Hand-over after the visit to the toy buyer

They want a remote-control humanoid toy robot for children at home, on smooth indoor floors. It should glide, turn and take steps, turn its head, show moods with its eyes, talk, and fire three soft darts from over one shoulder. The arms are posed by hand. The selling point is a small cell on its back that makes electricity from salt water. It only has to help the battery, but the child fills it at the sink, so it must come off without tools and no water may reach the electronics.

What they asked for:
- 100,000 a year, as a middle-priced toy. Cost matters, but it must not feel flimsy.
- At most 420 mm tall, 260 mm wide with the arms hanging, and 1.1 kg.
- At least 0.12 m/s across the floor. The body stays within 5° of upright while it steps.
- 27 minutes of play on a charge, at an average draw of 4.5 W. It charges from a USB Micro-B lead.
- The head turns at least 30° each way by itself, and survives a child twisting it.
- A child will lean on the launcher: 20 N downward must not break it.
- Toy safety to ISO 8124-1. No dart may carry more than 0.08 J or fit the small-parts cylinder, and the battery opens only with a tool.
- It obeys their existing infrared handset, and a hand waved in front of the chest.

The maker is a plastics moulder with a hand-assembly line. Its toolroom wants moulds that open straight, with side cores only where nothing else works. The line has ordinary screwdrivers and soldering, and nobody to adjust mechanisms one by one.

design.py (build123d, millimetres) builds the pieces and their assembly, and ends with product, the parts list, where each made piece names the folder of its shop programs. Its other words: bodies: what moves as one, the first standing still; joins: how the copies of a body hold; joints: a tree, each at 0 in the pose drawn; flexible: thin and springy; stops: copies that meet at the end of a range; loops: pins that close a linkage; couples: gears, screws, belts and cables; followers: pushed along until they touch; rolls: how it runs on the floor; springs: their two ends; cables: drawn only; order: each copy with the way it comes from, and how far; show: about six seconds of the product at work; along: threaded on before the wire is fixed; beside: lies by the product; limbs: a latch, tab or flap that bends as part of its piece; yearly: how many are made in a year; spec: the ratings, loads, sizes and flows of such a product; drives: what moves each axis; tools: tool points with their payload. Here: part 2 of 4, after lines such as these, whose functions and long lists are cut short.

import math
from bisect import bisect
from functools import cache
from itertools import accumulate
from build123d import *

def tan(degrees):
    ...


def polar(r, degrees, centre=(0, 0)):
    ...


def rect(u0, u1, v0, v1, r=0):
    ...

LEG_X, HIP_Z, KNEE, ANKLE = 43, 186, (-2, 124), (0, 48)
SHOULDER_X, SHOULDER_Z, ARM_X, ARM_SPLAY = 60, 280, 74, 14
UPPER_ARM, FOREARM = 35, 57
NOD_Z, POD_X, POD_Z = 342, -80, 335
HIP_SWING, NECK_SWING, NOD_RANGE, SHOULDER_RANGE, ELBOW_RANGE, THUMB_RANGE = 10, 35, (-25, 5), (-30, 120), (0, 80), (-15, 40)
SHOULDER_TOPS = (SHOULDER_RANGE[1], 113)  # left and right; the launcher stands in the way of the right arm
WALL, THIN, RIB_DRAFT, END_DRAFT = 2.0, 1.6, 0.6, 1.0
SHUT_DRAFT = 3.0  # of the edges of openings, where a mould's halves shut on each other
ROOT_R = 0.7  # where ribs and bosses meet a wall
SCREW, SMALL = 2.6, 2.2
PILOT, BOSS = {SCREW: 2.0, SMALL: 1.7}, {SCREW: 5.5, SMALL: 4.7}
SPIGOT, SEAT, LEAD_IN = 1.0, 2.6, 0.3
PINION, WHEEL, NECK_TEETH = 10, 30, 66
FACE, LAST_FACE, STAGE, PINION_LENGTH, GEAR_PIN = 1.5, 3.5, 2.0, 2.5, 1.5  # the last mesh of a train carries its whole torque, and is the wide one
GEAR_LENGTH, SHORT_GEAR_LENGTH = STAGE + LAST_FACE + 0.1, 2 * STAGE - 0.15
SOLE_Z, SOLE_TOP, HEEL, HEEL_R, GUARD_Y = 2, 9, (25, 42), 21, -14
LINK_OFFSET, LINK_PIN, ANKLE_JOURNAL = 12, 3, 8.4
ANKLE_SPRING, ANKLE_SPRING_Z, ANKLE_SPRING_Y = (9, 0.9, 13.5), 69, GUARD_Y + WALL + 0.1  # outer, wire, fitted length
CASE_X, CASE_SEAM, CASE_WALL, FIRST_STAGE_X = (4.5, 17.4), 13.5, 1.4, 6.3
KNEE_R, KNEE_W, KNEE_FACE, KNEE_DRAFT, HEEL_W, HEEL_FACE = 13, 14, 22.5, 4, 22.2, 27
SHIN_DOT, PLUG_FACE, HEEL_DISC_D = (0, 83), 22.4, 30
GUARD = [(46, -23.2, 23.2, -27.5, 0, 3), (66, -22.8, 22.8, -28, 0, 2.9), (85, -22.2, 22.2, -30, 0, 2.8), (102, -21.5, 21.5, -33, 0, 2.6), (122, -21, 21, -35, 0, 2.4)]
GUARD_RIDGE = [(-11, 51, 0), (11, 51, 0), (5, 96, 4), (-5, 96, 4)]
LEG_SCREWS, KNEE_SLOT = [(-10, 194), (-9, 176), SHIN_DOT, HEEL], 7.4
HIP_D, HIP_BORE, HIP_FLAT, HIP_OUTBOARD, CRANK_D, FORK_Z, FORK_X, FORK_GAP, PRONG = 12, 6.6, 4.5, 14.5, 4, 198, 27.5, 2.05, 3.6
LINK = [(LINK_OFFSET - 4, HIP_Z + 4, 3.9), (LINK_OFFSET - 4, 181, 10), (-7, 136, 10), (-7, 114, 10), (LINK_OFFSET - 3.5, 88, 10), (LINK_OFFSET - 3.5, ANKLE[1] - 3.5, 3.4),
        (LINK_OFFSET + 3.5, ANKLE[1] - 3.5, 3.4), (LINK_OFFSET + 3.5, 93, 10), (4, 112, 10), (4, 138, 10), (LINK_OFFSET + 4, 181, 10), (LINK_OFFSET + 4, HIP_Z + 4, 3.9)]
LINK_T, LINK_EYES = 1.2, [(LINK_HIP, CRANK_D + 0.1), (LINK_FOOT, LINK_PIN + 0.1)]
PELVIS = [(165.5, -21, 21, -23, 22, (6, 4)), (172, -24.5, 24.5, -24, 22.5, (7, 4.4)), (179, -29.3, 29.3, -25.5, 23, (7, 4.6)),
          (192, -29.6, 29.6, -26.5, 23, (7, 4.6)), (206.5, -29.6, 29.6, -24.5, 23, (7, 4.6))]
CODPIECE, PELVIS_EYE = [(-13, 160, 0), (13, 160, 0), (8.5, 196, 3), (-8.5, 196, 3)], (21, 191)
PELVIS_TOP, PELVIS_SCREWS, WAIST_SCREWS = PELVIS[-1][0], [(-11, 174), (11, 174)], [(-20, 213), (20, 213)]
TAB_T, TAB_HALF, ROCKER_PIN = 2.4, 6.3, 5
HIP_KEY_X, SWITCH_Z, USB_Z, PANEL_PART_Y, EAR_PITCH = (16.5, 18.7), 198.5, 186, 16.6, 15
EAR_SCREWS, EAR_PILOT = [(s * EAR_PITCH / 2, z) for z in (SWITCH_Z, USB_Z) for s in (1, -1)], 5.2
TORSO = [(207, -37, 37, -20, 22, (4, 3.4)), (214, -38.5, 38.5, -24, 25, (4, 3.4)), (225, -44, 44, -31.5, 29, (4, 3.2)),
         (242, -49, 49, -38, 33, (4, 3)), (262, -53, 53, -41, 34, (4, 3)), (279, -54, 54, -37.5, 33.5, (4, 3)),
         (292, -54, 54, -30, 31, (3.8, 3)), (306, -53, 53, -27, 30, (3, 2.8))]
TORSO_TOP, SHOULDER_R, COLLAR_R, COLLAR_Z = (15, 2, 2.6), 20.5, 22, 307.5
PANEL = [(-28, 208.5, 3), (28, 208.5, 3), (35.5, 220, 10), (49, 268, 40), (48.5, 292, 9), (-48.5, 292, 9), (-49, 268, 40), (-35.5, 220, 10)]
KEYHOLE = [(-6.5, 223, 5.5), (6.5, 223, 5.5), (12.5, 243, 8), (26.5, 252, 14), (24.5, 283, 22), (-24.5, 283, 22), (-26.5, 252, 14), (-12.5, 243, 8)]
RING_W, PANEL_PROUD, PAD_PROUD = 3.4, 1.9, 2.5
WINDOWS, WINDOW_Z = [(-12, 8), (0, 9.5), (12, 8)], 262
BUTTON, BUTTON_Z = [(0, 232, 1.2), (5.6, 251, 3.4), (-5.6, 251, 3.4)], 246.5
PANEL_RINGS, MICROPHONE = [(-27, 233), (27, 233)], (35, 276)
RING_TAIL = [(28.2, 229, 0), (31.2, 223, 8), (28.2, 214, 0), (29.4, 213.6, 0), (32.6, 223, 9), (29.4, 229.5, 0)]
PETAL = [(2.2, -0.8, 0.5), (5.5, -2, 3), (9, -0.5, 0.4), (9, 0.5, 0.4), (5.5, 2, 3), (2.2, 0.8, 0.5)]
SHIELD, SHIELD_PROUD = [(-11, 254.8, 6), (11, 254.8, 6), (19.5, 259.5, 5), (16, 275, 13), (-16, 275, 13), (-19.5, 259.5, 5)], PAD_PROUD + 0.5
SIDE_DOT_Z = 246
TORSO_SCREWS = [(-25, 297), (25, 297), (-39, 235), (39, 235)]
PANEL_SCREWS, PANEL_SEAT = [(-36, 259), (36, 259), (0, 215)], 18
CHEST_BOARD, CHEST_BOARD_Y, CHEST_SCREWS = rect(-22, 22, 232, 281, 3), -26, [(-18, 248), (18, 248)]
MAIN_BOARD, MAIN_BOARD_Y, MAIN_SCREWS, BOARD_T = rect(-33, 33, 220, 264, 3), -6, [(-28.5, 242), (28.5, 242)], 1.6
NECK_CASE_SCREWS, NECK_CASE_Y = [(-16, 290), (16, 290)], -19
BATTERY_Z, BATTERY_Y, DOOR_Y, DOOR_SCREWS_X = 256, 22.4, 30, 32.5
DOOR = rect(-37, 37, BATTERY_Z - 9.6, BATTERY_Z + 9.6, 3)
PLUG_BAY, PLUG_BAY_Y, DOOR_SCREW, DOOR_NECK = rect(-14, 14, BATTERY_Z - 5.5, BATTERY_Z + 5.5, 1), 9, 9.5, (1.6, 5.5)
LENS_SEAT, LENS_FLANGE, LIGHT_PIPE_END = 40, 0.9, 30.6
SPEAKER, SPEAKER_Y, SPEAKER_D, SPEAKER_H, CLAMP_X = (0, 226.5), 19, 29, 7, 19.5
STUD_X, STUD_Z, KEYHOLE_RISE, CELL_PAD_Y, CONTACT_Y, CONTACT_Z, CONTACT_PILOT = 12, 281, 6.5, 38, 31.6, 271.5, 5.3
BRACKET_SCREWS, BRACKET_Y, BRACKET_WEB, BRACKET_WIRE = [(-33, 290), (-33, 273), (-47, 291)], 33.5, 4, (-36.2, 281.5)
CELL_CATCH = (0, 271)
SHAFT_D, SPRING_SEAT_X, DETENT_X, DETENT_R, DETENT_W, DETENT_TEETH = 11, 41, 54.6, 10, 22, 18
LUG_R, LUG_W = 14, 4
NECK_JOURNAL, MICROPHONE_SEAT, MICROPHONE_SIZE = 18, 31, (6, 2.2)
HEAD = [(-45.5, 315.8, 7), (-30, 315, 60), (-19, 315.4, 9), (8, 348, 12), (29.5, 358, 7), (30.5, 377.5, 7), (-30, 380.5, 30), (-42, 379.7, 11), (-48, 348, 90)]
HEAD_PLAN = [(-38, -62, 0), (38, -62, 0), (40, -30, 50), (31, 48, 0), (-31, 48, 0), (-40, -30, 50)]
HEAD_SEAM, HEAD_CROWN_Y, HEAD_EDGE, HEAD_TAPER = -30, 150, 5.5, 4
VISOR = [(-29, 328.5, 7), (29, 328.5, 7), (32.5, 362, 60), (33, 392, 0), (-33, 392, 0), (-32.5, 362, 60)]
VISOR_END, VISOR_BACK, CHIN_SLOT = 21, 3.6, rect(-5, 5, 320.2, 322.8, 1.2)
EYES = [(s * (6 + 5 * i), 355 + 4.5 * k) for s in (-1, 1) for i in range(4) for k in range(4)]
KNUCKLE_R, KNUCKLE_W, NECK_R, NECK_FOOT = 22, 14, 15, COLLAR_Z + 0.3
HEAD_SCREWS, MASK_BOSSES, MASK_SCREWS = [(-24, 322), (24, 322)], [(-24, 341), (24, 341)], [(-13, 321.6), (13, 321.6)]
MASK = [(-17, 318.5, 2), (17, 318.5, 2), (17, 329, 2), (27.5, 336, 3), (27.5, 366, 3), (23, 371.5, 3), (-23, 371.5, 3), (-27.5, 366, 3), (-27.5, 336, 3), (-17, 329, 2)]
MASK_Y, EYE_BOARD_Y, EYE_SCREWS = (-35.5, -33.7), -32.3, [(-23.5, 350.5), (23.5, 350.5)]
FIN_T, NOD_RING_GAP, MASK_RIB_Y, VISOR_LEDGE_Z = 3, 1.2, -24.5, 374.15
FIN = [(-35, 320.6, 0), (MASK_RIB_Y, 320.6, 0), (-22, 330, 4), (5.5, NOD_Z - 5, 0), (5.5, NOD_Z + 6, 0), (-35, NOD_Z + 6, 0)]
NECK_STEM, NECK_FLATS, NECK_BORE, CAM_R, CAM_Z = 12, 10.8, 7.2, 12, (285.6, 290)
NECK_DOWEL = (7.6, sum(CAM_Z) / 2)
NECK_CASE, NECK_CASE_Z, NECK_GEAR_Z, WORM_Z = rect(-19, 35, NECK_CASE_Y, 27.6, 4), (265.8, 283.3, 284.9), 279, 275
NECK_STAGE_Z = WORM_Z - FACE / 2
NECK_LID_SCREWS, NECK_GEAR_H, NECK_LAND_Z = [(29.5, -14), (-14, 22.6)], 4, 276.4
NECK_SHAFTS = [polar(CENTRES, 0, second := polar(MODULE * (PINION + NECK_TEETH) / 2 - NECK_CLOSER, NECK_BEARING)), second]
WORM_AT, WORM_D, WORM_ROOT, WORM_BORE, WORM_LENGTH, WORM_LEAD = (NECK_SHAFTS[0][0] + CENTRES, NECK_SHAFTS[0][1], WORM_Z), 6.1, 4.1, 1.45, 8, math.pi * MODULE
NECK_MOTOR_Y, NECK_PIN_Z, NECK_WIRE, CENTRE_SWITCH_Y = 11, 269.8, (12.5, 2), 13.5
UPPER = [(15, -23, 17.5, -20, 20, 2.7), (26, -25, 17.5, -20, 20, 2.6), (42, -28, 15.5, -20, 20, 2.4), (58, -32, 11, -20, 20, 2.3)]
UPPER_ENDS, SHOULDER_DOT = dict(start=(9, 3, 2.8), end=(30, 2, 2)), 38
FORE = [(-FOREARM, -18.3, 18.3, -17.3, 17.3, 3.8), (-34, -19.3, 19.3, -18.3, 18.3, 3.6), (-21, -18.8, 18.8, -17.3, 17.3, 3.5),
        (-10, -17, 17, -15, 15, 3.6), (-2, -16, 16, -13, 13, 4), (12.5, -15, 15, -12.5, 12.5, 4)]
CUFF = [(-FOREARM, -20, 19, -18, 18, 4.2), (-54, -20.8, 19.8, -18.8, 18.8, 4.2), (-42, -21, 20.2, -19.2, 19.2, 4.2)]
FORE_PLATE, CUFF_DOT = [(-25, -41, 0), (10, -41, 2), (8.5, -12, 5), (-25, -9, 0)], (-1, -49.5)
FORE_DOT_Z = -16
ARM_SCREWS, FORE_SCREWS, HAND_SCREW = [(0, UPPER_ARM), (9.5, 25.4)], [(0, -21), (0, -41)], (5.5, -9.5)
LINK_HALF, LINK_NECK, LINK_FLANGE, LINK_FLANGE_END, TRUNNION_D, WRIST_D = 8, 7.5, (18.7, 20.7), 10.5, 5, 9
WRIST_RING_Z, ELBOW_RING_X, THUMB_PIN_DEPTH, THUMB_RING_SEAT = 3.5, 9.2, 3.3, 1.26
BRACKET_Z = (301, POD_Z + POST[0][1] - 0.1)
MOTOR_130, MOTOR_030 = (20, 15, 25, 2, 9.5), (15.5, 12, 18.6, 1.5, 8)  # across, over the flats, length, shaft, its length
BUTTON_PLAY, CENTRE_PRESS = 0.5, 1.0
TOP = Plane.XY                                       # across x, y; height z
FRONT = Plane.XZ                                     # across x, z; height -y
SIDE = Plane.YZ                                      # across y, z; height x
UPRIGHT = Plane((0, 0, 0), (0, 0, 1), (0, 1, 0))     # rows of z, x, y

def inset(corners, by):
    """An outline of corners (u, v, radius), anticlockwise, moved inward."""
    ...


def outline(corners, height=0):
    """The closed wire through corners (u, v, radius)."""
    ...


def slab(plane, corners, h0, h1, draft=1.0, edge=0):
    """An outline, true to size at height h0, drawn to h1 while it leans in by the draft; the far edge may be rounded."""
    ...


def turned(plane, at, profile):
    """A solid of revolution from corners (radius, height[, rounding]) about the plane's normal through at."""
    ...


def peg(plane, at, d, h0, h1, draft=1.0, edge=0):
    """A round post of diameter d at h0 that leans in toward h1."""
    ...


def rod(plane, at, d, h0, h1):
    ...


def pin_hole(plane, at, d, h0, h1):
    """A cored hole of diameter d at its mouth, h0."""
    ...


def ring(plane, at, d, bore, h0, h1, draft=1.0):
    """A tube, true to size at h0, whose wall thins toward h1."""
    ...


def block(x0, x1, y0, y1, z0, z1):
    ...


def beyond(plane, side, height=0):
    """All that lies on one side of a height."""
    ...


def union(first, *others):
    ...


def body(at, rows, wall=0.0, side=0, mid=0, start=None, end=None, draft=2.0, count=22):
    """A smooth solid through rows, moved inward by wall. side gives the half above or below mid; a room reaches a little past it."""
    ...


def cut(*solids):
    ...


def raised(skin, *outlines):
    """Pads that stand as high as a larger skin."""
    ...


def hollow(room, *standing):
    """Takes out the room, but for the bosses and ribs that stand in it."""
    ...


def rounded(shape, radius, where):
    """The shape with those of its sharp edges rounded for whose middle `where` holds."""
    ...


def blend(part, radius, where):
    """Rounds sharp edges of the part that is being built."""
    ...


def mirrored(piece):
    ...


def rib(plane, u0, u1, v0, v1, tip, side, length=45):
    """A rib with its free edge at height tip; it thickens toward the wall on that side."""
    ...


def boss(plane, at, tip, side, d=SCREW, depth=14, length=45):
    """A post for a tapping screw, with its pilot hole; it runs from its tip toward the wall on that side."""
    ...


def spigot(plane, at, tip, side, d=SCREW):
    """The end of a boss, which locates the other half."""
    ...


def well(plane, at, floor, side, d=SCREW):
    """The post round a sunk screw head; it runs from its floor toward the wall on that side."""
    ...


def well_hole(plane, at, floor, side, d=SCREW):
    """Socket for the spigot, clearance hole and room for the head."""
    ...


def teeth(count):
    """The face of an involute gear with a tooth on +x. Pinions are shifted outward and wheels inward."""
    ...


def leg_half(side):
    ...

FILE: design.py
def heel_socket():
    return peg(SIDE, HEEL, BOSS[SCREW] + 2 * (11 - SEAT) * tan(RIB_DRAFT), -11, -35, -RIB_DRAFT)


@cache
def make_right_leg_inner():
    return leg_half(1)


@cache
def make_right_leg_outer():
    return leg_half(-1)


def make_left_leg_inner():
    return mirrored(make_right_leg_inner())


def make_left_leg_outer():
    return mirrored(make_right_leg_outer())


def knee_slot():
    """The leg's link and the wires pass through it."""
    across = rect(-KNEE_SLOT, KNEE_SLOT, -16, 16)
    return union(slab(TOP, across, 0, 9, SHUT_DRAFT), slab(TOP, across, 0, -17, -RIB_DRAFT))


def make_knee():
    with BuildPart() as knee:
        add(turned(TOP, (0, 0), [(9.3, -16), (10.6, -16), (10.6, -13.8), (11.7, -13.8), (11.85, -4), (12.25, -4), (12.3, 0), (12.25, 4), (11.85, 4), (11.7, 13.8), (10.6, 13.8), (10.6, 16), (9.2, 16), (9.1, 10.6), (0, 10.6), (0, 9), (9, 9)]))
        cut(knee_slot(), slab(TOP, rect(-KNEE_SLOT, KNEE_SLOT, -14, 14), 10.6, 17, -RIB_DRAFT), slab(TOP, rect(-1, 1, -6.1, 6.1), 8, 12, 0))
    return knee.part


def guard_skin(wall):
    return body(UPRIGHT, GUARD, wall, -1, GUARD_Y, end=(19, 2.2, 2), count=18)


def guard_arch():
    return slab(FRONT, rect(-10.5, 10.5, 30, 54, 5), 10, 40)


def guard_tab_hole():
    return rod(SIDE, SHIN_DOT, BOSS[SCREW] + 0.2, -3, 60)


def make_shin_guard():
    with BuildPart() as guard:
        add(guard_skin(0))
        raised(guard_skin(-1.5), slab(FRONT, GUARD_RIDGE, 26, 34, 20))
        hollow(guard_skin(WALL))
        cut(beyond(FRONT, -1, 0.1 - GUARD_Y))
        cut(guard_arch())
        add(slab(FRONT, rect(-1.3, 1.3, SHIN_DOT[1] - 5.2, SHIN_DOT[1] + 5.2), 28.7, -5, RIB_DRAFT))
        cut(guard_tab_hole())
    return guard.part


def cap(d, height, grip):
    """A domed cap whose hollow peg has six crush ribs, for a screw well that is `grip` wide at its mouth."""
    r = grip / 2
    return union(turned(TOP, (0, 0), [(0, 0), (r - 1.5, 0), (r - 1.4, -5), (r - 0.25, -5), (r - 0.15, 0), (d / 2, 0), (d / 2 - 0.1, height - 0.4, 0.6), (0, height)]),
                 *[peg(TOP, polar(r - 0.4, 60 * k), 1, 0.3, -4.3, RIB_DRAFT, 0.3) for k in range(6)])


def make_heel_disc():
    with BuildPart() as disc:
        add(cap(HEEL_DISC_D, 2.2, BOSS[SCREW] + 2 * (HEEL_FACE - 1 - SEAT) * tan(RIB_DRAFT)))
        cut(turned(TOP, (0, 0), [(6, 3), (6.2, 1.5), (7.6, 1.5), (7.8, 3)]))
    return disc.part


def make_screw_plug():
    with BuildPart() as plug:
        add(cap(9.5, 1.4, BOSS[SCREW] + 2 * (PLUG_FACE - SEAT - 1.1) * tan(RIB_DRAFT)))
    return plug.part


def make_leg_link():
    """With the leg it makes the parallelogram that holds the body upright. It is cranked to pass the knee, and so is of steel."""
    with BuildPart() as link:
        with BuildSketch():
            add(Face(outline(LINK)))
            for at, d in LINK_EYES:
                with Locations(at):
                    Circle(d / 2, mode=Mode.SUBTRACT)
        extrude(amount=LINK_T, dir=(0, 0, 1))
    return link.part


def make_ankle_spring():
    """8 N at 21 mm above the ankle: it keeps the play of link and rocker taken up one way, and with 830 N mm/rad a leg (the weight takes 580) it brings the feet together."""
    return coil(*ANKLE_SPRING)


def hip_key_slots():
    """Two flats by which the pelvis holds the axle."""
    return [block(-8, 8, s * HIP_FLAT, s * 40, LEG_X - HIP_KEY_X[1] - 0.15, LEG_X - HIP_KEY_X[0] + 0.15) for s in (-1, 1)]


def make_hip_axle():
    """Along z, from the leg's middle toward the pelvis. Both shells of the leg run on it. The wires enter by its slot, and their plug passes its bore."""
    with BuildPart() as axle:
        add(slab(TOP, [(-7.5, -8.5, 7), (LINK_OFFSET + 4, -4, 3.5), (LINK_OFFSET + 4, 4, 3.5), (-7.5, 8.5, 7)], 2, 5))
        add([peg(TOP, (0, 0), HIP_D + 0.1, 4, LEG_X - HIP_KEY_X[0] + 2.5, RIB_DRAFT), peg(TOP, (0, 0), HIP_D + 0.1, 2.5, -HIP_OUTBOARD, RIB_DRAFT, 0.6)])
        add([peg(TOP, (LINK_OFFSET, 0), 6.4, 2.5, LINK_T / 2 + 0.15), peg(TOP, (LINK_OFFSET, 0), CRANK_D + 0.02, 1, -3, RIB_DRAFT, 0.5)])  # crank for the link
        cut(pin_hole(TOP, (0, 0), HIP_BORE + 0.35, -HIP_OUTBOARD - 0.1, 2), pin_hole(TOP, (0, 0), HIP_BORE, 1, 32), slab(TOP, rect(-9, 0, -2.4, 2.4), 2, -HIP_OUTBOARD - 1, -RIB_DRAFT),
            *hip_key_slots())
    return axle.part


def make_rocker():
    with BuildPart() as rocker:
        add(slab(TOP, [(1 - FORK_X, -1.2, 0), (0, -6, 8), (FORK_X - 1, -1.2, 0), (FORK_X - 1, 1.2, 0), (0, 6, 8), (1 - FORK_X, 1.2, 0)], 0, 1.7, 0))
        mirror(about=Plane.XY)
        for journal, collar in ((PELVIS_TOP - FORK_Z, PELVIS_TOP - WALL - FORK_Z - 0.4), (-5.5, -2.9)):
            add([peg(TOP, (0, 0), ROCKER_PIN + 0.1, 0, journal, RIB_DRAFT), peg(TOP, (0, 0), ROCKER_PIN + 1.6, 0, collar)])
            cut(pin_hole(TOP, (0, 0), 2.8, journal, journal / 9))
        with Locations((-FORK_X, 0), (FORK_X, 0)):
            Sphere(2)
    return rocker.part


# ================================================================ pelvis; side 1 is the front
@cache
def pelvis_skin(wall, side):
    return body(UPRIGHT, PELVIS, wall, -side, start=(8, 2.4, 2.4), count=22)


def pelvis_notches(side):
    swing = FORK_GAP + PRONG + (FORK_Z + 2.6 - HIP_Z) * math.sin(math.radians(HIP_SWING))
    return [slab(FRONT, rect(s * 26.2, s * 33, FORK_Z - 3.8, FORK_Z + 3.4), side * swing, -side, -SHUT_DRAFT) for s in (-1, 1)] + \
           [rod(SIDE, (0, HIP_Z), HIP_D - 0.1, s * 25, s * 33) for s in (-1, 1)] + \
           [slab(FRONT, rect(s * 4.7, s * 12.8, PELVIS_TOP - 2.8, PELVIS_TOP + 1), side * 8.8, -side, -SHUT_DRAFT) for s in (-1, 1)] + [rod(TOP, (0, 0), ROCKER_PIN + 0.25, 190, PELVIS_TOP + 1)]


def waist_tabs(side):
    return [slab(FRONT, rect(x - TAB_HALF, x + TAB_HALF, PELVIS_TOP - 1.5, z + 6, 1.2), 0, side * TAB_T, 0) for x, z in WAIST_SCREWS]


def pelvis_half(side):
    with BuildPart() as half:
        add(pelvis_skin(0, side))
        x, z = PELVIS_EYE
        if side > 0:
            raised(pelvis_skin(-1, 1), slab(FRONT, CODPIECE, -0.5, 30, 2), *[peg(FRONT, (s * x, z), 11.5, 20, 30, 5) for s in (-1, 1)])
            posts = [boss(FRONT, at, 0, 1) for at in PELVIS_SCREWS]
        else:
            posts = [well(FRONT, at, 0, -1) for at in PELVIS_SCREWS] + \
                    [boss(FRONT, at, -PANEL_PART_Y, -1, SMALL, EAR_PILOT) for at in EAR_SCREWS]
        room = pelvis_skin(WALL, side).cut(slab(FRONT, rect(-35, 35, PELVIS_TOP - WALL, 215), 0, side * 30, -RIB_DRAFT),
                                           *[rib(FRONT, s * HIP_KEY_X[0], s * HIP_KEY_X[1], 165, HIP_Z + 7, 0, side) for s in (-1, 1)])
        if side > 0:  # the front takes the knocks
            room = rounded(room, WALL / 2, lambda p: p.Y < -15 and p.Z < PELVIS_TOP - 1)
        hollow(room, *posts, rib(FRONT, -4.5, 4.5, FORK_Z - 4.8, FORK_Z - 3.2, 0, side) & slab(FRONT, rect(-9, 9, 180, 200), 0, side * 40, 0))
        cut(*pelvis_notches(side), slab(FRONT, rect(-22, 22, HIP_Z - HIP_FLAT - 0.03, HIP_Z + HIP_FLAT + 0.03), -side, side * 6.1, RIB_DRAFT))
        add(waist_tabs(side))
        cut(*[rod(FRONT, at, BOSS[SCREW] + (0.3 if side > 0 else 3.1), -3, 3) for at in WAIST_SCREWS])
        if side > 0:
            add([spigot(FRONT, at, 0, 1) for at in PELVIS_SCREWS])
            cut(*[peg(FRONT, (s * x, z), 4.4, 24.4, 30, -2) for s in (-1, 1)])
        else:
            cut(*[pin_hole(FRONT, at, PILOT[SMALL], -PANEL_PART_Y, -PANEL_PART_Y - EAR_PILOT) for at in EAR_SCREWS])  # the pilots run on into the wall
            cut(*[well_hole(FRONT, at, 0, -1) for at in PELVIS_SCREWS],
                slab(FRONT, rect(-3.6, 3.6, SWITCH_Z - 1.9, SWITCH_Z + 1.9, 0.5), -19, -25, -1), slab(FRONT, rect(-4.3, 4.3, USB_Z - 1.9, USB_Z + 1.9, 1), -19, -25, -1))
    return half.part


def make_pelvis_front():
    return pelvis_half(1)


def make_pelvis_back():
    return pelvis_half(-1)


# ================================================================ torso; side 1 is the front
@cache
def trunk(wall, side):
    return body(UPRIGHT, TORSO, wall, -side, end=TORSO_TOP, count=26)


def torso_skin(wall, side):
    r, end = SHOULDER_R - wall, SHOULDER_X + 0.3 - wall
    shoulders = [turned(SIDE, (0, SHOULDER_Z), [(0, s * (40 - wall)), (r, s * (40 - wall)), (r, s * (end - 1), 4 - wall), (0, s * end)]) for s in (-1, 1)]
    collar = turned(TOP, (0, 0), [(0, 298 - wall), (COLLAR_R - wall, 298 - wall), (COLLAR_R - 1 - wall, COLLAR_Z - 0.9 - wall, 2.6 - wall), (0, COLLAR_Z + 0.4 - wall)])
    halves = [(part & beyond(FRONT, 1, -wall / 5)).solid() for part in (*shoulders, collar)]
    return union(trunk(wall, side), *[half if side > 0 else half.mirror(Plane.XZ) for half in halves])


def torso_notches(side):
    return [rod(SIDE, (0, SHOULDER_Z), SHAFT_D + 0.4, s * 56, s * 63) for s in (-1, 1)] + \
           [rod(TOP, (0, 0), NECK_JOURNAL + 0.4, 300, 310), slab(FRONT, rect(-26.6, 26.6, 204, TORSO[0][0] + WALL + 0.7), -side, side * 9, SHUT_DRAFT)]


def lug_half_width(r):
    """The lug tapers so that its flanks meet the stops flat."""
    return LUG_W / 2 + (LUG_R - r) * tan(30)


def torso_ribs(side):
    """The floor, and round each shoulder's detent the seat of its spring, two guides and a stop for the shaft's lug."""
    ribs = [slab(FRONT, rect(-45, 45, 200, TORSO[0][0] + WALL), 0, side * 45, -RIB_DRAFT)]
    for s, top in zip((1, -1), SHOULDER_TOPS):
        lug = 90 - (SHOULDER_RANGE[0] if side > 0 else top)
        y, z = polar(lug_half_width(LUG_R - 2.5), lug + side * 90, polar(LUG_R - 2.5, lug, (0, SHOULDER_Z)))
        ribs.append(rib(FRONT, s * (SPRING_SEAT_X - 1.7), s * (SPRING_SEAT_X - 0.1), SHOULDER_Z - 11, SHOULDER_Z + 11, 0, side))
        ribs += [rib(FRONT, s * (SPRING_SEAT_X - 1), s * (DETENT_X - 0.1), SHOULDER_Z + u * (DETENT_R + 0.35), SHOULDER_Z + u * (DETENT_R + 1.75), 0, side) for u in (-1, 1)]
        ribs.append(rib(FRONT, s * (DETENT_X + 0.4), s * 61, *((z, z + 3, -y) if side > 0 else (z - 3, z - 0.03, -y)), side))
    return ribs


def floor_root(p):
    """Whether p lies where the torso's floor meets its wall."""
    return 0 < p.Z - TORSO[0][0] - WALL < 0.5 and (p.Y < -15 and abs(p.X) < 1 or p.Y > 1 and abs(p.X) > 30)


def pilot_notch():
    return rod(SIDE, (0, SHOULDER_Z), 4.3, -45, 45)


def keyhole(by):
    return slab(FRONT, inset(KEYHOLE, by), 28, 48, 1)


def panel_sockets():
    return [turned(FRONT, at, [(0, PANEL_SEAT - 3), (1.45, PANEL_SEAT - 3), (1.45, PANEL_SEAT), (3, PANEL_SEAT), (3.4, 50), (0, 50)]) for at in PANEL_SCREWS]


RING_PEGS, RING_PEG_TIPS, RING_PEG_D, RING_HOLE_D = [(-23.6, 264), (23.6, 264), (0, 224.9)], (36, 36, 28.5), 2, 2.4  # ISO 273 medium; the pad inside the ring centres it


def side_dots(side):
    """They lie across the seam"""
    raised(trunk(-0.55, side), *[peg(SIDE, (0, SIDE_DOT_Z), 11, s * 46, s * 56, 2) for s in (-1, 1)])


def make_torso_front():
    with BuildPart() as front:
        add(torso_skin(0, 1))
        raised(trunk(-PAD_PROUD, 1), keyhole(RING_W))
        raised(trunk(-SHIELD_PROUD, 1), slab(FRONT, SHIELD, 36, 48, 2), slab(FRONT, inset(BUTTON, -2), 34, 48, 1))
        side_dots(1)
        hollow(union(torso_skin(WALL, 1), (trunk(-0.6, 1) & keyhole(RING_W + THIN)).solid()), *torso_ribs(1),
               *[boss(FRONT, at, 0, 1, depth=18) for at in TORSO_SCREWS + WAIST_SCREWS],
               *[rib(FRONT, x + s * 2.3, x + s * 5.5, z - 0.7, z + 0.7, TAB_T + 0.05, 1) for x, z in WAIST_SCREWS for s in (-1, 1)],  # seats of the pelvis' tabs
               *[peg(FRONT, at, 8.8, PANEL_SEAT - 2, 50, -RIB_DRAFT) for at in PANEL_SCREWS],
               *[boss(FRONT, at, -MAIN_BOARD_Y, 1, SMALL, 12) for at in MAIN_SCREWS], *[boss(FRONT, at, -CHEST_BOARD_Y, 1, SMALL, 8) for at in CHEST_SCREWS],
               *[boss(FRONT, at, -NECK_CASE_Y, 1, SMALL, 6) for at in NECK_CASE_SCREWS], peg(FRONT, MICROPHONE, 9, MICROPHONE_SEAT - 2.5, 50, -RIB_DRAFT))
        cut(*torso_notches(1), pilot_notch(), *panel_sockets(),
            *[peg(FRONT, (x, WINDOW_Z), d + 0.28, 30, 50, 0.2) for x, d in WINDOWS], slab(FRONT, inset(BUTTON, -0.2), 30, 50, 0),
            *[rod(FRONT, at, RING_HOLE_D, 25, 45) for at in RING_PEGS], rod(FRONT, MICROPHONE, 2, 25, 45), peg(FRONT, MICROPHONE, MICROPHONE_SIZE[0] + 0.1, MICROPHONE_SEAT, 25, -1))
        add([spigot(FRONT, at, 0, 1) for at in TORSO_SCREWS + WAIST_SCREWS])
        blend(front, WALL / 2, floor_root)
    return front.part


def battery_pocket():
    """Seat of the door, room for the cell, the bay under it for its plug, and the holes of the captive screws."""
    door_screws = [(s * DOOR_SCREWS_X, BATTERY_Z) for s in (-1, 1)]
    return [slab(FRONT, inset(DOOR, -0.2), -DOOR_Y, -40, -1), slab(FRONT, rect(-27.5, 27.5, BATTERY_Z - 7.6, BATTERY_Z + 7.6, 2), -DOOR_Y - 1, 7.4 - BATTERY_Y, RIB_DRAFT, THIN / 2),
            slab(FRONT, PLUG_BAY, -BATTERY_Y + 6, -PLUG_BAY_Y, RIB_DRAFT, ROOT_R), *[pin_hole(FRONT, at, PILOT[SMALL] + 0.08, -DOOR_Y - 0.1, 8 - DOOR_Y) for at in door_screws],
            *[pin_hole(FRONT, at, SMALL + 0.3, -DOOR_Y - 0.1, DOOR_NECK[1] - WALL - DOOR_Y) for at in door_screws]]


def web_face(z, side):
    """The y of the bracket's drafted web at height z; side 1 is its front."""
    return BRACKET_Y + BRACKET_WEB / 2 - side * (BRACKET_WEB / 2 - (BRACKET_Z[0] - z) * tan(RIB_DRAFT))


def outer_pilots():
    return [pin_hole(FRONT, at, PILOT[SCREW], -BRACKET_Y - 0.5, 7 - BRACKET_Y) for at in BRACKET_SCREWS]


def plug_slot(plane, at, h0, h1):
    """Lets a plug of up to 8 x 4.5 mm through."""
    return slab(plane, rect(at[0] - 2.3, at[0] + 2.3, at[1] - 4.2, at[1] + 4.2, 0.5), h0, h1, -RIB_DRAFT)


def cell_pad(wall):
    return slab(FRONT, inset(rect(-19.5, 19.5, 267, 293.5, 4), wall), -22 + wall, wall - CELL_PAD_Y, 1, 2.4 - wall)


def make_torso_back():
    with BuildPart() as back:
        add([torso_skin(0, -1), cell_pad(0), *[peg(FRONT, at, 6.2, -web_face(at[1], 1), -19, -2) for at in BRACKET_SCREWS]])
        side_dots(-1)
        seat = turned(FRONT, SPEAKER, [(SPEAKER_D / 2 + 0.2, 2 - SPEAKER_Y), (SPEAKER_D / 2 + 1.4, 2 - SPEAKER_Y), (SPEAKER_D / 2 + 1.7, -40), (SPEAKER_D / 2 - 1, -40),
                                       (SPEAKER_D / 2 - 0.7, -SPEAKER_Y), (SPEAKER_D / 2 + 0.15, -SPEAKER_Y)])
        pocket = union(slab(FRONT, inset(DOOR, -1.7), THIN - DOOR_Y, -40, -1), slab(FRONT, rect(-29, 29, BATTERY_Z - 9, BATTERY_Z + 9, 3.4), 9 - BATTERY_Y, -32, -RIB_DRAFT),
                       slab(FRONT, inset(PLUG_BAY, -1.3), 1.4 - PLUG_BAY_Y, -15, -RIB_DRAFT))
        pocket = rounded(pocket, THIN / 2, lambda p: p.Y < DOOR_Y and abs(p.X) < 30 and abs(p.Z - BATTERY_Z) < 10)
        room = rounded(union(torso_skin(WALL, -1), cell_pad(WALL)) - seat, WALL / 2, lambda p: p.Y > SPEAKER_Y + 1 and math.dist((p.X, p.Z), SPEAKER) < SPEAKER_D / 2 + 2)
        hollow(room, *torso_ribs(-1), pocket, *[well(FRONT, at, 0, -1) for at in TORSO_SCREWS + WAIST_SCREWS],
               *[rib(FRONT, x - TAB_HALF, x + TAB_HALF, z - 0.7, z + 0.7, -TAB_T - 0.05, -1) for x, z in WAIST_SCREWS],  # seats of the pelvis' rear tabs: they hold its top shut
               *[peg(FRONT, (s * DOOR_SCREWS_X, BATTERY_Z), BOSS[SMALL] + 0.3, 9.5 - DOOR_Y, -32, -1) for s in (-1, 1)],
               *[peg(FRONT, at, 5.5, 8.5 - BRACKET_Y, -36, -1) for at in BRACKET_SCREWS],
               *[boss(FRONT, (s * CLAMP_X, SPEAKER[1]), SPEAKER_H - SPEAKER_Y, -1, SMALL, 12) for s in (-1, 1)],
               *[boss(FRONT, (s * STUD_X, CONTACT_Z), -CONTACT_Y, -1, SMALL, CONTACT_PILOT) for s in (-1, 1)])
        cut(*[pin_hole(FRONT, (s * STUD_X, CONTACT_Z), PILOT[SMALL], -CONTACT_Y, -CONTACT_Y - CONTACT_PILOT) for s in (-1, 1)])  # the pilots run on into the wall
        cut(*torso_notches(-1), pilot_notch(), *[well_hole(FRONT, at, 0, -1) for at in TORSO_SCREWS + WAIST_SCREWS], *battery_pocket(), *outer_pilots(),
            plug_slot(FRONT, (10.5, BATTERY_Z), 2 - PLUG_BAY_Y, -PLUG_BAY_Y - 1), plug_slot(FRONT, BRACKET_WIRE, -26, -34),
            peg(FRONT, CELL_CATCH, 4.4, -CELL_PAD_Y - 0.3, 1 - CELL_PAD_Y, 50),  # dimple for the water cell's catch
            *[slab(FRONT, rect(x - 0.8, x + 0.8, SPEAKER[1] - h, SPEAKER[1] + h, 0.7), -20, -40, 1 / 4) for x, h in ((-8, 7), (-4, 10), (0, 11), (4, 10), (8, 7))],
            *[rod(FRONT, (s * STUD_X, STUD_Z + KEYHOLE_RISE), 7, -35, -40) for s in (-1, 1)],
            *[slab(FRONT, rect(s * STUD_X - 1.65, s * STUD_X + 1.65, STUD_Z - 1.5, STUD_Z + 6, 1.5), -35, -40, 0) for s in (-1, 1)])
        blend(back, WALL / 2, floor_root)
    return back.part


def make_chest_panel():
    with BuildPart() as panel:
        raised(trunk(-PANEL_PROUD, 1), slab(FRONT, PANEL, 6, 50, 1))
        ringed = union(ring(FRONT, PANEL_RINGS[1], 10, 7.4, 25, 40, RIB_DRAFT), slab(FRONT, RING_TAIL, 15, 36, RIB_DRAFT))
        petals = [Location(FRONT) * Pos(*MICROPHONE) * Rot(0, 0, 90 + 120 * k) * slab(TOP, PETAL, 28, 42, RIB_DRAFT) for k in range(3)]
        raised(trunk(-PAD_PROUD, 1), ringed, ringed.mirror(Plane.YZ), *petals)
        hollow(trunk(-0.15, 1), *[boss(FRONT, at, PANEL_SEAT, 1, depth=7 if at[0] == 0 else 14) for at in PANEL_SCREWS])
        cut(slab(FRONT, inset(KEYHOLE, -0.1), 28, 48, 1), rod(FRONT, MICROPHONE, 1.8, 25, 45))
    return panel.part


def make_light_ring():
    with BuildPart() as light:
        raised(trunk(-1.5, 1), keyhole(0.05) - keyhole(RING_W - 0.15))
        hollow(trunk(-0.05, 1), *[rod(FRONT, at, RING_PEG_D, h, 50) for at, h in zip(RING_PEGS, RING_PEG_TIPS)])
    return light.part


def lens(d):
    """A domed window whose flange lies behind the chest's wall and has a flat for its gate; z points forward."""
    r, face = d / 2, SHIELD_PROUD - min(row[3] for row in TORSO)
    window = turned(TOP, (0, 0), [(0, LENS_SEAT), (r + 0.6, LENS_SEAT), (r + 0.6, LENS_SEAT + LENS_FLANGE), (r - 0.02, LENS_SEAT + LENS_FLANGE), (r - 0.07, face - 0.4, 0.5), (0, face)])
    return window - block(r + 0.1, d, -d, d, LENS_SEAT - 1, face)


def make_sensor_window():
    """Its stem leads the light to the receiver on the board."""
    with BuildPart() as window:
        add([lens(WINDOWS[1][1]), peg(TOP, (0, 0), 4, LENS_SEAT + 0.5, LIGHT_PIPE_END)])
        cut(ring(TOP, (0, 0), WINDOWS[1][1] - 2.6, 4, LENS_SEAT - 0.5, LENS_SEAT + 2, 2))
    return window.part


def make_lamp_window():
    with BuildPart() as window:
        add(lens(WINDOWS[0][1]))
        cut(peg(TOP, (0, 0), WINDOWS[0][1] - 2.6, LENS_SEAT - 0.5, LENS_SEAT + 2))
    return window.part


def make_sensor_shroud():
    """Three black tubes from the board to the chest's wall, so that no light of the infrared lamps reaches the receiver from inside."""
    with BuildPart() as shroud:
        raised(trunk(-0.5, 1), union(*[peg(FRONT, (x, WINDOW_Z), d + 3.8, -CHEST_BOARD_Y, 45, RIB_DRAFT) for x, d in WINDOWS]))
        cut(*[pin_hole(FRONT, (x, WINDOW_Z), d - 0.4, -CHEST_BOARD_Y - 1, 45) for x, d in WINDOWS], *[rod(FRONT, (x, WINDOW_Z), d + 1.4, LENS_SEAT, 45) for x, d in WINDOWS])
    return shroud.part


BUTTON_FOOT = -CHEST_BOARD_Y + 5.1  # over a 6 x 6 x 5 push switch


def make_power_button():
    with BuildPart() as button:
        raised(trunk(-SHIELD_PROUD - 0.8, 1), slab(FRONT, BUTTON, 36, 50, RIB_DRAFT))
        raised(trunk(BUTTON_PLAY - 0.6, 1), slab(FRONT, [(-3.6, 239.6, 1), (3.6, 239.6, 1), (6.5, 252.5, 3), (-6.5, 252.5, 3)], 36, 45, 1))
        add(peg(FRONT, (0, BUTTON_Z), 4.6, 37, BUTTON_FOOT))
        cut(pin_hole(FRONT, (0, BUTTON_Z), 2.6, BUTTON_FOOT - 0.1, 41), pin_hole(FRONT, (0, BUTTON_Z - 6), 2, 35, 40))
    return button.part


def make_battery_door():
    with BuildPart() as door:
        add(slab(TOP, rect(DOOR[0][0], DOOR[2][0], -9.6, 9.6, 3), 0, WALL, 2, 0.6))
        with Locations((-DOOR_SCREWS_X, 0), (DOOR_SCREWS_X, 0)):
            Hole(DOOR_NECK[0] / 2 + 0.15)  # smaller than the thread, so the screws stay in the door
    return door.part


def make_speaker_clamp():
    with BuildPart() as clamp:
        with BuildSketch():
            SlotCenterToCenter(2 * CLAMP_X, 7)
            Circle(7)
            with Locations((-CLAMP_X, 0), (CLAMP_X, 0)):
                Circle(SMALL / 2 + 0.15, mode=Mode.SUBTRACT)
        extrude(amount=THIN)
    return clamp.part

# ================================================================ head
@cache
def head_skin(wall):
    crown = Axis((0, HEAD_CROWN_Y, 0), (0, 0, 1))
    swept = Solid.revolve(Face(SIDE * outline(inset(HEAD, wall))).rotate(crown, -35), 70, crown)
    solid = (swept & slab(TOP, inset(HEAD_PLAN, wall), 385, 310, HEAD_TAPER)).solid()
    edges = [e for f in solid.faces() if abs(f.normal_at().X) > 0.9 and abs(f.center().X) > 25 for e in f.edges()]
    return solid.fillet(HEAD_EDGE - wall, [e for e in edges if sum(e.is_same(other) for other in edges) == 1])


def visor_opening(by):
    """It narrows toward the back of the head."""
    return (slab(FRONT, inset(VISOR, by), 52, by - VISOR_END, 6) - block(-60, 60, HEAD_SEAM - 3, 60, 300, 366)).solid()


def neck_opening():
    return slab(FRONT, rect(-NECK_R - 1.3, NECK_R + 1.3, 300, 361.5, 2), 1 - HEAD_SEAM, -40, 1)


def neck_flare():
    """Under the chin the neck's opening widens toward the seam, where the mould's halves shut on each other"""
    return slab(FRONT, rect(-NECK_R - 1, NECK_R + 1, 313.5, 335), 8, 1 - HEAD_SEAM, -SHUT_DRAFT)


def make_head_front():
    with BuildPart() as front:
        add(head_skin(0))
        hollow(head_skin(WALL), *[boss(FRONT, at, -HEAD_SEAM, 1, depth=10, length=20) for at in HEAD_SCREWS],
               *[boss(FRONT, at, -MASK_Y[0], 1, SMALL, 7, 15) for at in MASK_SCREWS],
               *[rib(FRONT, s * 2.1, s * 3.4, 323, 326.5, 41.6, 1, 8) for s in (-1, 1)])  # they centre the visor
        cut(beyond(FRONT, -1, -HEAD_SEAM))
        cut(visor_opening(0), (slab(FRONT, CHIN_SLOT, 50, 42, 2) - head_skin(0.5)).solid())
        add([spigot(FRONT, at, -HEAD_SEAM, 1) for at in HEAD_SCREWS])
    return front.part


def make_head_back():
    with BuildPart() as back:
        add(head_skin(0))
        ramp = slab(SIDE, [(15, 366, 0), (45, 366, 0), (45, 380, 0), (24, 380, 0), (15, VISOR_LEDGE_Z - 1.5, 0)], -30, 30, 0)
        ledges = [rib(FRONT, x - 0.6, x + 0.6, 368, VISOR_LEDGE_Z, -15, -1, 20) & ramp for x in (-18, 0, 18)]  # they carry the visor's rear edge
        hollow(head_skin(WALL), *[well(FRONT, at, -HEAD_SEAM, -1) for at in HEAD_SCREWS + MASK_BOSSES], *ledges)
        cut(beyond(FRONT, 1, -HEAD_SEAM))
        cut(visor_opening(0), neck_opening(), neck_flare(), *[well_hole(FRONT, at, -HEAD_SEAM, -1) for at in HEAD_SCREWS + MASK_BOSSES])
    return back.part


def make_visor():
    with BuildPart() as visor:
        feet = [slab(FRONT, rect(x - 2, x + 2, z + BOSS[SMALL] / 2 + 0.1, z + 9), 50, 35, 1) for x, z in [*MASK_SCREWS, (0, 321)]]  # two stand on bosses, the third centres it and takes the gate
        raised(head_skin(WALL + 0.1), union(visor_opening(-1.6), *feet))  # no step into the frame
        hollow(head_skin(VISOR_BACK))
    return visor.part


def nod_hole():
    return rod(SIDE, (0, NOD_Z), BOSS[SCREW] + 0.3, -3, 60)


def make_eye_mask():
    """Masks the eye lamps, carries their board and joins the head to the neck."""
    front, back = (-y for y in MASK_Y)
    with BuildPart() as mask:
        add(slab(FRONT, MASK, back, front, 0))
        raised(slab(SIDE, FIN, -5, 5, 0), slab(FRONT, rect(-FIN_T / 2 - 0.2, FIN_T / 2 + 0.2, 315, NOD_Z + 4.9), back + 0.5, -5.5, RIB_DRAFT))
        for (x, z), end, wide in ((MASK_BOSSES[1], 2.6, 2.6), (MASK_SCREWS[1], 2.9, 2.2)):  # ribs from the fin to the four screws
            taper = slab(TOP, [(-x, -35, 0), (x, -35, 0), (x, HEAD_SEAM - 2.8, 0), (5, MASK_RIB_Y, 0), (-5, MASK_RIB_Y, 0), (-x, HEAD_SEAM - 2.8, 0)], z - 3, z + 3, 0)
            raised(taper, slab(FRONT, rect(end - x, x - end, z - wide / 2, z + wide / 2), back + 0.5, 20, RIB_DRAFT))
        blend(mask, ROOT_R, lambda p: abs(p.Y + back) < 0.01 and abs(p.X) < MASK_BOSSES[1][0] - 1 and MASK[0][1] + 1 < p.Z < NOD_Z + 6 and (abs(p.X) < 12 or p.Z > NOD_Z - 3))
        add([peg(FRONT, at, BOSS[SCREW] + 0.2, back + 0.5, -HEAD_SEAM) for at in MASK_BOSSES] + [spigot(FRONT, at, -HEAD_SEAM, 1) for at in MASK_BOSSES])
        add([peg(FRONT, at, BOSS[SMALL], -EYE_BOARD_Y, front + 3) for at in EYE_SCREWS] + [peg(FRONT, at, BOSS[SCREW], front - 0.5, front + 1.5) for at in MASK_BOSSES])
        raised(head_skin(VISOR_BACK + 0.05), *[slab(FRONT, rect(s * 11, s * 12.6, 333, 345), front - 0.5, 50, RIB_DRAFT) for s in (-1, 1)],
               *[slab(FRONT, rect(x - 0.9, x + 0.9, 369.8, 385), back, 50, RIB_DRAFT) for x in (-18.5, 0, 18.5)])  # they back the visor's face and its brow
        blend(mask, ROOT_R, lambda p: abs(p.Y + front) < 0.01 and 10 < abs(p.X) < 13 and 332 < p.Z < 346)
        cut(*[rod(FRONT, at, 2.6, back - 1, front + 1) for at in EYES], *[rod(FRONT, at, SMALL + 0.3, back - 1, front + 1) for at in MASK_SCREWS], nod_hole(),
            *[pin_hole(FRONT, at, PILOT[SMALL], -EYE_BOARD_Y, front + 3) for at in EYE_SCREWS], *[pin_hole(FRONT, at, PILOT[SCREW], -HEAD_SEAM, front + 1.5) for at in MASK_BOSSES])
    return mask.part


# ================================================================ neck; side 1 is the left half
def neck_skin(wall):
    r, foot = NECK_R - wall, NECK_FOOT + wall
    post = turned(TOP, (0, 0), [(0, foot - 0.3), (r, foot), (r, 335), (0, 335)])
    knuckle = [peg(SIDE, (0, NOD_Z), 2 * (KNUCKLE_R - wall), 0, s * (KNUCKLE_W - wall), 1, 3 - wall) for s in (-1, 1)]
    stem = turned(TOP, (0, 0), [(0, 262), (NECK_BORE / 2 + (THIN - wall) * 1.2, 262), (NECK_BORE / 2 + (THIN - wall) * 1.2, 300), (NECK_JOURNAL / 2 - wall, 303.5),
                                (NECK_JOURNAL / 2 - wall, 312), (0, 312)]) if wall else \
        turned(TOP, (0, 0), [(0, NECK_CASE_Z[0] + 0.2), (NECK_STEM / 2 - 1.1, NECK_CASE_Z[0] + 0.4), (NECK_STEM / 2, NECK_CASE_Z[0] + 3.4),  # its cone leads it into the clutch
                             (NECK_STEM / 2, 298.5), (9.5, 302.6), (13, 302.9), (13, 304.6), (NECK_JOURNAL / 2, 304.9),
                             (NECK_JOURNAL / 2, NECK_FOOT), (18, NECK_FOOT + 0.3), (18, NECK_FOOT + 2.8), (0, NECK_FOOT + 3.6)])
    return union(post, stem, *knuckle)


def fin_slot(side):
    return slab(SIDE, rect(-26, -8, NOD_Z - 13.6, NOD_Z + 16.6), -side, side * 4.2, SHUT_DRAFT)


def neck_half(side):
    face = side * (FIN_T / 2 + NOD_RING_GAP - 0.2)
    with BuildPart() as half:
        add(neck_skin(0))
        ramps = slab(TOP, [(-3.3, 3, 0), (3.3, 3, 0), (3.3, CAM_R - 1.8, 0), (0.6, CAM_R, 0), (-0.6, CAM_R, 0), (-3.3, CAM_R - 1.8, 0)], CAM_Z[0] - 1, CAM_Z[1] + 1, 0)
        add(slab(SIDE, rect(4, CAM_R + 1, *CAM_Z), 0, side * 3.2, 1) & ramps)  # cam for the centre switch; it also meets the stops
        add([slab(SIDE, rect(y - 1, y + 1, NECK_FOOT + 2, 326), side * 11, side * 14.4, 2) for y in (-7, 7)])  # ribs of the post
        hollow(neck_skin(THIN), peg(SIDE, (0, NOD_Z), 9.6, face, side * 20, -RIB_DRAFT))
        cut(beyond(SIDE, -side))
        cut(fin_slot(side), block(side * NECK_FLATS / 2, side * 9, -9, 9, 260, NECK_CASE_Z[1] + 0.1))
        if side > 0:
            add([peg(SIDE, (0, NOD_Z), BOSS[SCREW] + 0.1, face + 0.5, -face, RIB_DRAFT), spigot(SIDE, (0, NOD_Z), -face, 1), peg(SIDE, NECK_DOWEL, 2, 0.5, -1.8, 1, 0.4)])
            cut(pin_hole(SIDE, (0, NOD_Z), PILOT[SCREW], -face - 0.1, 10))
        else:
            cut(well_hole(SIDE, (0, NOD_Z), face, -1), pin_hole(SIDE, NECK_DOWEL, 2.05, 0.1, -2))
    return half.part


def make_neck_left():
    return neck_half(1)


def make_neck_right():
    return neck_half(-1)


def make_neck_gear():
    """Two sprung beams grip the neck's flats, and slip at 0.035 N m if the head is forced or held."""
    x, beam, root = NECK_FLATS / 2 - 0.05, 2.4, 12
    with BuildPart() as gear:
        extrude(teeth(NECK_TEETH), NECK_GEAR_H)
        with BuildSketch():
            Circle(13.8)
            with Locations((x + beam / 2, -5.5), (-x - beam / 2, -5.5)):
                Rectangle(beam, 17, mode=Mode.SUBTRACT)
            with Locations((0, -root - 2)):
                Rectangle(2 * x + beam, 4, mode=Mode.SUBTRACT)  # stiffens the rim between the beams' roots
            with Locations((0, 10.1), (0, -10.1)):
                Rectangle(3.4, 8.14, mode=Mode.SUBTRACT)
        extrude(amount=NECK_GEAR_H, mode=Mode.SUBTRACT)
        cut(rod(TOP, (0, -root - 1), 1.5, -1, NECK_GEAR_H + 1))  # cores the thick place behind the teeth
    return gear.part


def worm_groove():
    """The thread's gap in a plane through the axis: 40 degrees, and wide enough for straight teeth."""
    half = 0.31
    flank = (WORM_D / 2 + 0.1 - WORM_ROOT / 2) * tan(20)
    return [(WORM_ROOT / 2, -half), (WORM_D / 2 + 0.1, -half - flank), (WORM_D / 2 + 0.1, half + flank), (WORM_ROOT / 2, half)]


def make_worm():
    path = Wire([Edge.make_helix(WORM_LEAD, WORM_LEAD, WORM_ROOT / 2)])
    turn = Solid.sweep(Face(Wire.make_polygon([(r, 0, z) for r, z in worm_groove()])), path, is_frenet=True)
    with BuildPart() as worm:
        Cylinder(WORM_D / 2, WORM_LENGTH, rotation=(0, 0, 90))
        for k in range(-4, 4):
            cut(Pos(0, 0, k * WORM_LEAD) * turn)
        Hole(WORM_BORE / 2)  # pressed on the 1.5 mm shaft of a 030 motor
    return worm.part


def make_neck_case():
    z0, z1, _ = NECK_CASE_Z
    floor, (x, _, z), bearing = z0 + CASE_WALL, WORM_AT, NECK_GEAR_Z - 0.15
    with BuildPart() as case:
        add(slab(TOP, NECK_CASE, z1, z0, RIB_DRAFT, 1.5 * CASE_WALL))
        room = slab(TOP, inset(NECK_CASE, CASE_WALL), z1, floor, RIB_DRAFT).cut(
            *[peg(TOP, at, 3.7, NECK_STAGE_Z + k * STAGE - 0.15, z0, -RIB_DRAFT) for k, at in enumerate(NECK_SHAFTS)],
            peg(TOP, (0, 0), NECK_STEM + 3.2, bearing, z0, -RIB_DRAFT),
            *[rib(TOP, x + s * 6.06, x + s * out, -7.7, 8, z + 3, -1) for s, out in ((-1, 7.4), (1, 8))],  # they grip the 030 motor's flats
            rib(TOP, x - 3.8, x + 8, NECK_MOTOR_Y + 0.1, NECK_MOTOR_Y + 1.4, z + 2.5, -1), rib(TOP, x - 7, x + 8, NECK_MOTOR_Y - 20.1, NECK_MOTOR_Y - 18.7, z - 3, -1))
        hollow(rounded(room, CASE_WALL / 2, lambda p: p.Z < floor + 0.01), *[boss(TOP, at, z1, -1, SMALL, 10) for at in NECK_LID_SCREWS])
        cut(pin_hole(TOP, (0, 0), NECK_STEM + 0.2, bearing + 0.5, NECK_LAND_Z - 0.1), pin_hole(TOP, (0, 0), NECK_STEM + 0.6, z0 - 1, NECK_LAND_Z),
            slab(FRONT, [(x - 2.02, z - 2.02, 2), (x + 2.02, z - 2.02, 2), (x + 2.07, z + 4, 0), (x - 2.07, z + 4, 0)], -NECK_MOTOR_Y + 0.5, -NECK_MOTOR_Y - 2, 0),  # notch for its nose
            plug_slot(TOP, NECK_WIRE, z0 - 1, floor + 1), *[rod(TOP, at, GEAR_PIN - 0.012, NECK_STAGE_Z + k * STAGE, NECK_PIN_Z) for k, at in enumerate(NECK_SHAFTS)])
    return case.part


def neck_ear_holes():
    return [rod(FRONT, at, SMALL + 0.3, -NECK_CASE_Y - 3, 60) for at in NECK_CASE_SCREWS]


def make_neck_case_lid():
    _, z1, z2 = NECK_CASE_Z
    with BuildPart() as lid:
        add(slab(TOP, NECK_CASE, z1, z2, 0))
        add([peg(TOP, at, 3.7, z1 + 0.5, NECK_STAGE_Z + k * STAGE + GEAR_LENGTH + 0.1, RIB_DRAFT) for k, at in enumerate(NECK_SHAFTS)])
        add(slab(TOP, rect(WORM_AT[0] - 0.7, WORM_AT[0] + 0.7, -5, 8), z1 + 0.5, WORM_AT[2] + MOTOR_030[0] / 2))  # holds the motor down
        add([slab(TOP, rect(x - 3, x + 3, NECK_CASE_Y, NECK_CASE_Y + 2), z1, z + 3.2, RIB_DRAFT) for x, z in NECK_CASE_SCREWS])
        add([peg(TOP, polar(9.6, 90 + s * 72), 4.4, z2 - 0.5, CAM_Z[1]) for s in (-1, 1)])  # stops
        add([slab(TOP, rect(s * 4, s * 5.4, CENTRE_SWITCH_Y, CENTRE_SWITCH_Y + 6), z2 - 0.5, z2 + 2.8, 0) for s in (-1, 1)])
        add(slab(TOP, rect(-5.4, 5.4, CENTRE_SWITCH_Y + 6, CENTRE_SWITCH_Y + 7.4), z2 - 0.5, z2 + 1.5, 0))
        cut(rod(TOP, (0, 0), NECK_STEM + 0.6, z1 - 1, z2 + 1), *[rod(TOP, at, SMALL + 0.3, z1 - 1, z2 + 1) for at in NECK_LID_SCREWS], *neck_ear_holes(),
            *[pin_hole(TOP, at, GEAR_PIN + 0.25, 278, z2 - 0.95) for at in NECK_SHAFTS])
    return lid.part


# ================================================================ arm; side 1 is the front
SHOULDER_FRAME = (Pos(ARM_X, 0, 0) * Rot(0, -ARM_SPLAY, 0) * Pos(0, 0, -UPPER_ARM)).inverse()  # x runs along the shoulder's axis


def upper_arm_skin(wall, side):
    outboard = SHOULDER_FRAME * slab(FRONT, rect(SHOULDER_X + 0.6 + wall, 150, -60, 60), -side, side * 30, RIB_DRAFT)
    return (body(UPRIGHT, UPPER, wall, -side, **UPPER_ENDS) & outboard).solid()


def upper_arm_notches(side):
    return [SHOULDER_FRAME * rod(SIDE, (0, 0), SHAFT_D + 0.1, SHOULDER_X - 2, SHOULDER_X + 5),
            slab(FRONT, rect(-LINK_HALF - 0.1, LINK_HALF + 0.1, 12, LINK_FLANGE[0] - 0.1), side * (LINK_NECK + 0.1), -side, -SHUT_DRAFT)]


def arm_seat(at):
    """Where the halves meet at this screw: the upper one passes through the shoulder shaft."""
    return -SHAFT_D / 2 - 0.1 if at == ARM_SCREWS[0] else 0


def upper_arm_half(side):
    with BuildPart() as half:
        add(upper_arm_skin(0, side))
        raised(upper_arm_skin(-0.5, side), peg(SIDE, (0, SHOULDER_DOT), 11, 8, 22, 2))
        posts = [boss(FRONT, at, 0, 1, depth=10) for at in ARM_SCREWS] if side > 0 else [well(FRONT, at, arm_seat(at), -1) for at in ARM_SCREWS]
        hollow(upper_arm_skin(WALL, side), *posts, rib(FRONT, -9.5, 9.5, 14, LINK_FLANGE[0] - 0.2, 0, side), rib(FRONT, -9, 4, LINK_FLANGE[1] + 0.2, LINK_FLANGE[1] + 1.7, 0, side))
        cut(*upper_arm_notches(side))
        if side > 0:
            at = ARM_SCREWS[0]
            add([peg(FRONT, at, BOSS[SCREW], 0.5, arm_seat(at), RIB_DRAFT), *[spigot(FRONT, at, arm_seat(at), 1) for at in ARM_SCREWS]])
            cut(pin_hole(FRONT, at, PILOT[SCREW], arm_seat(at) - 0.1, 1))
        else:
            cut(*[well_hole(FRONT, at, arm_seat(at), -1) for at in ARM_SCREWS])
    return half.part


@cache
def make_left_upper_arm_front():
    return upper_arm_half(1)


@cache
def make_left_upper_arm_back():
    return upper_arm_half(-1)


def make_right_upper_arm_front():
    return mirrored(make_left_upper_arm_front())


def make_right_upper_arm_back():
    return mirrored(make_left_upper_arm_back())


def detent_ridges(height, end, phase=0):
    """Radial teeth with flanks at 45 degrees, standing on z = 0."""
    tooth = slab(SIDE, [(-height - 0.2, -0.2, 0), (height + 0.2, -0.2, 0), (0.2, height - 0.2, 0), (-0.2, height - 0.2, 0)], DETENT_R - 2.6 - height / 5, end, 0)
    return [Rot(0, 0, 360 * (k + phase) / DETENT_TEETH) * tooth for k in range(DETENT_TEETH)]


def shaft_cross_hole():
    return rod(FRONT, (0, ARM_X - DETENT_X), BOSS[SCREW] + 0.35, -SHAFT_D, 50)


def make_shoulder_shaft():
    """Along z, from its toothed face outward."""
    with BuildPart() as shaft:
        add([peg(TOP, (0, 0), 2 * DETENT_R, 0, 3, 0), peg(TOP, (0, 0), SHAFT_D + 0.1, 2, ARM_X + 5 - DETENT_X, RIB_DRAFT), peg(TOP, (0, 0), 4, 1, SPRING_SEAT_X - 2.5 - DETENT_X, RIB_DRAFT)])
        cut(pin_hole(TOP, (0, 0), 7.6, ARM_X + 6 - DETENT_X, 3), shaft_cross_hole(), *detent_ridges(1, DETENT_R + 0.5, 0.5))
        add(slab(TOP, [(r, s * lug_half_width(r), 0) for r, s in ((8, -1), (LUG_R, -1), (LUG_R, 1), (8, 1))], 1, 2.8, 0))
    return shaft.part


def make_detent_plate():
    """Wider than high, so that its gated end can't lie against a guide."""
    with BuildPart() as plate:
        add(slab(TOP, rect(-DETENT_R, DETENT_R, -DETENT_W / 2, DETENT_W / 2, 2), 0, -WALL, 0))
        add([*detent_ridges(0.92, DETENT_R - 0.3), peg(TOP, (0, 0), 6.8, -1, -5)])
        cut(peg(TOP, (0, 0), 4.3, 1, -6, RIB_DRAFT))
    return plate.part


def make_elbow_link():
    """Black knuckle between upper arm and forearm; z is the elbow's axis."""
    shape = [(-9.3, -9.3, 9), (9.3, -9.3, 9), (9.3, 2.5, 6), (LINK_NECK, 5.8, 2), (LINK_NECK, LINK_FLANGE[1], 0), (-LINK_NECK, LINK_FLANGE[1], 0), (-LINK_NECK, 5.8, 2), (-9.3, 2.5, 6)]
    with BuildPart() as link:
        add([slab(TOP, shape, 0, LINK_HALF, RIB_DRAFT), slab(TOP, rect(-LINK_FLANGE_END, LINK_FLANGE_END, *LINK_FLANGE), 0, LINK_HALF, RIB_DRAFT)])
        hub = peg(TOP, (0, 0), 7.4, 0.5, LINK_HALF + 0.2, RIB_DRAFT)
        hollow(rounded(slab(TOP, inset(shape, 1.8), LINK_HALF, 1, RIB_DRAFT) - hub, 0.9, lambda p: p.Z < LINK_HALF - 1))
        add([hub, peg(TOP, (0, 0), TRUNNION_D + 0.1, LINK_HALF, 15.4, RIB_DRAFT)])
        cut(pin_hole(TOP, (0, 0), 2.6, 15.5, 1))
        mirror(about=Plane.XY)
    return link.part


@cache
def forearm_skin(wall, side):
    return body(UPRIGHT, FORE, wall, -side, end=(12.5, 6, 2), count=24)


def forearm_notches(side):
    """The slot for the elbow link ends at its two stops."""
    slot = slab(FRONT, rect(-LINK_HALF - 0.35, LINK_HALF + 0.35, -9, 16), -side, side * 22, RIB_DRAFT)
    return [(slot & (Rot(ELBOW_RANGE[side > 0], 0, 0) * beyond(FRONT, -side, side * LINK_NECK))).solid(),
            rod(SIDE, (0, 0), TRUNNION_D + 0.25, -19, 19), rod(TOP, (0, 0), WRIST_D + 0.3, -FOREARM - 1, 4 - FOREARM)]


def forearm_half(side):
    z, ring_seat = WRIST_RING_Z - FOREARM, rod(SIDE, (0, 0), TRUNNION_D + 2.4, -ELBOW_RING_X - 0.95, ELBOW_RING_X + 0.95)
    with BuildPart() as half:
        add(forearm_skin(0, side))
        add(body(UPRIGHT, [(r[0] + 0.4 * (r is CUFF[0]), *r[1:]) for r in CUFF], 0, -side, count=7))
        raised(forearm_skin(-0.6, side), peg(SIDE, (0, FORE_DOT_Z), 8, 15, 22, 2))
        raised(beyond(FRONT, side), peg(SIDE, (0, CUFF_DOT[1]), 8, 19, 20.6, 2, 0.4))
        if side > 0:
            raised(forearm_skin(-0.6, 1), slab(FRONT, FORE_PLATE, -0.5, 25, 2))
            add(peg(FRONT, CUFF_DOT, 8, 18, 19.9, 2, 0.5))
        posts = [boss(FRONT, at, 0, 1, depth=12) if side > 0 else well(FRONT, at, 0, -1) for at in FORE_SCREWS]
        hollow(forearm_skin(WALL, side), *posts, slab(FRONT, rect(-25, 25, -70, z - 1.1), 0, side * 25, -RIB_DRAFT),
               rib(FRONT, -8, 8, z - 2, z + 1, 0, side) - rod(TOP, (0, 0), WRIST_D + 2.4, z - 1.1, z + 2),
               *[rib(FRONT, s * (LINK_HALF + 0.65), s * (ELBOW_RING_X + 2.1), -7, 14, 0, side) - ring_seat for s in (-1, 1)])
        cut(*forearm_notches(side))
        if side > 0:
            add([spigot(FRONT, at, 0, 1) for at in FORE_SCREWS])
        else:
            cut(*[well_hole(FRONT, at, 0, -1) for at in FORE_SCREWS])
    return half.part


@cache
def make_left_forearm_front():
    return forearm_half(1)


@cache
def make_left_forearm_back():
    return forearm_half(-1)


def make_right_forearm_front():
    return mirrored(make_left_forearm_front())
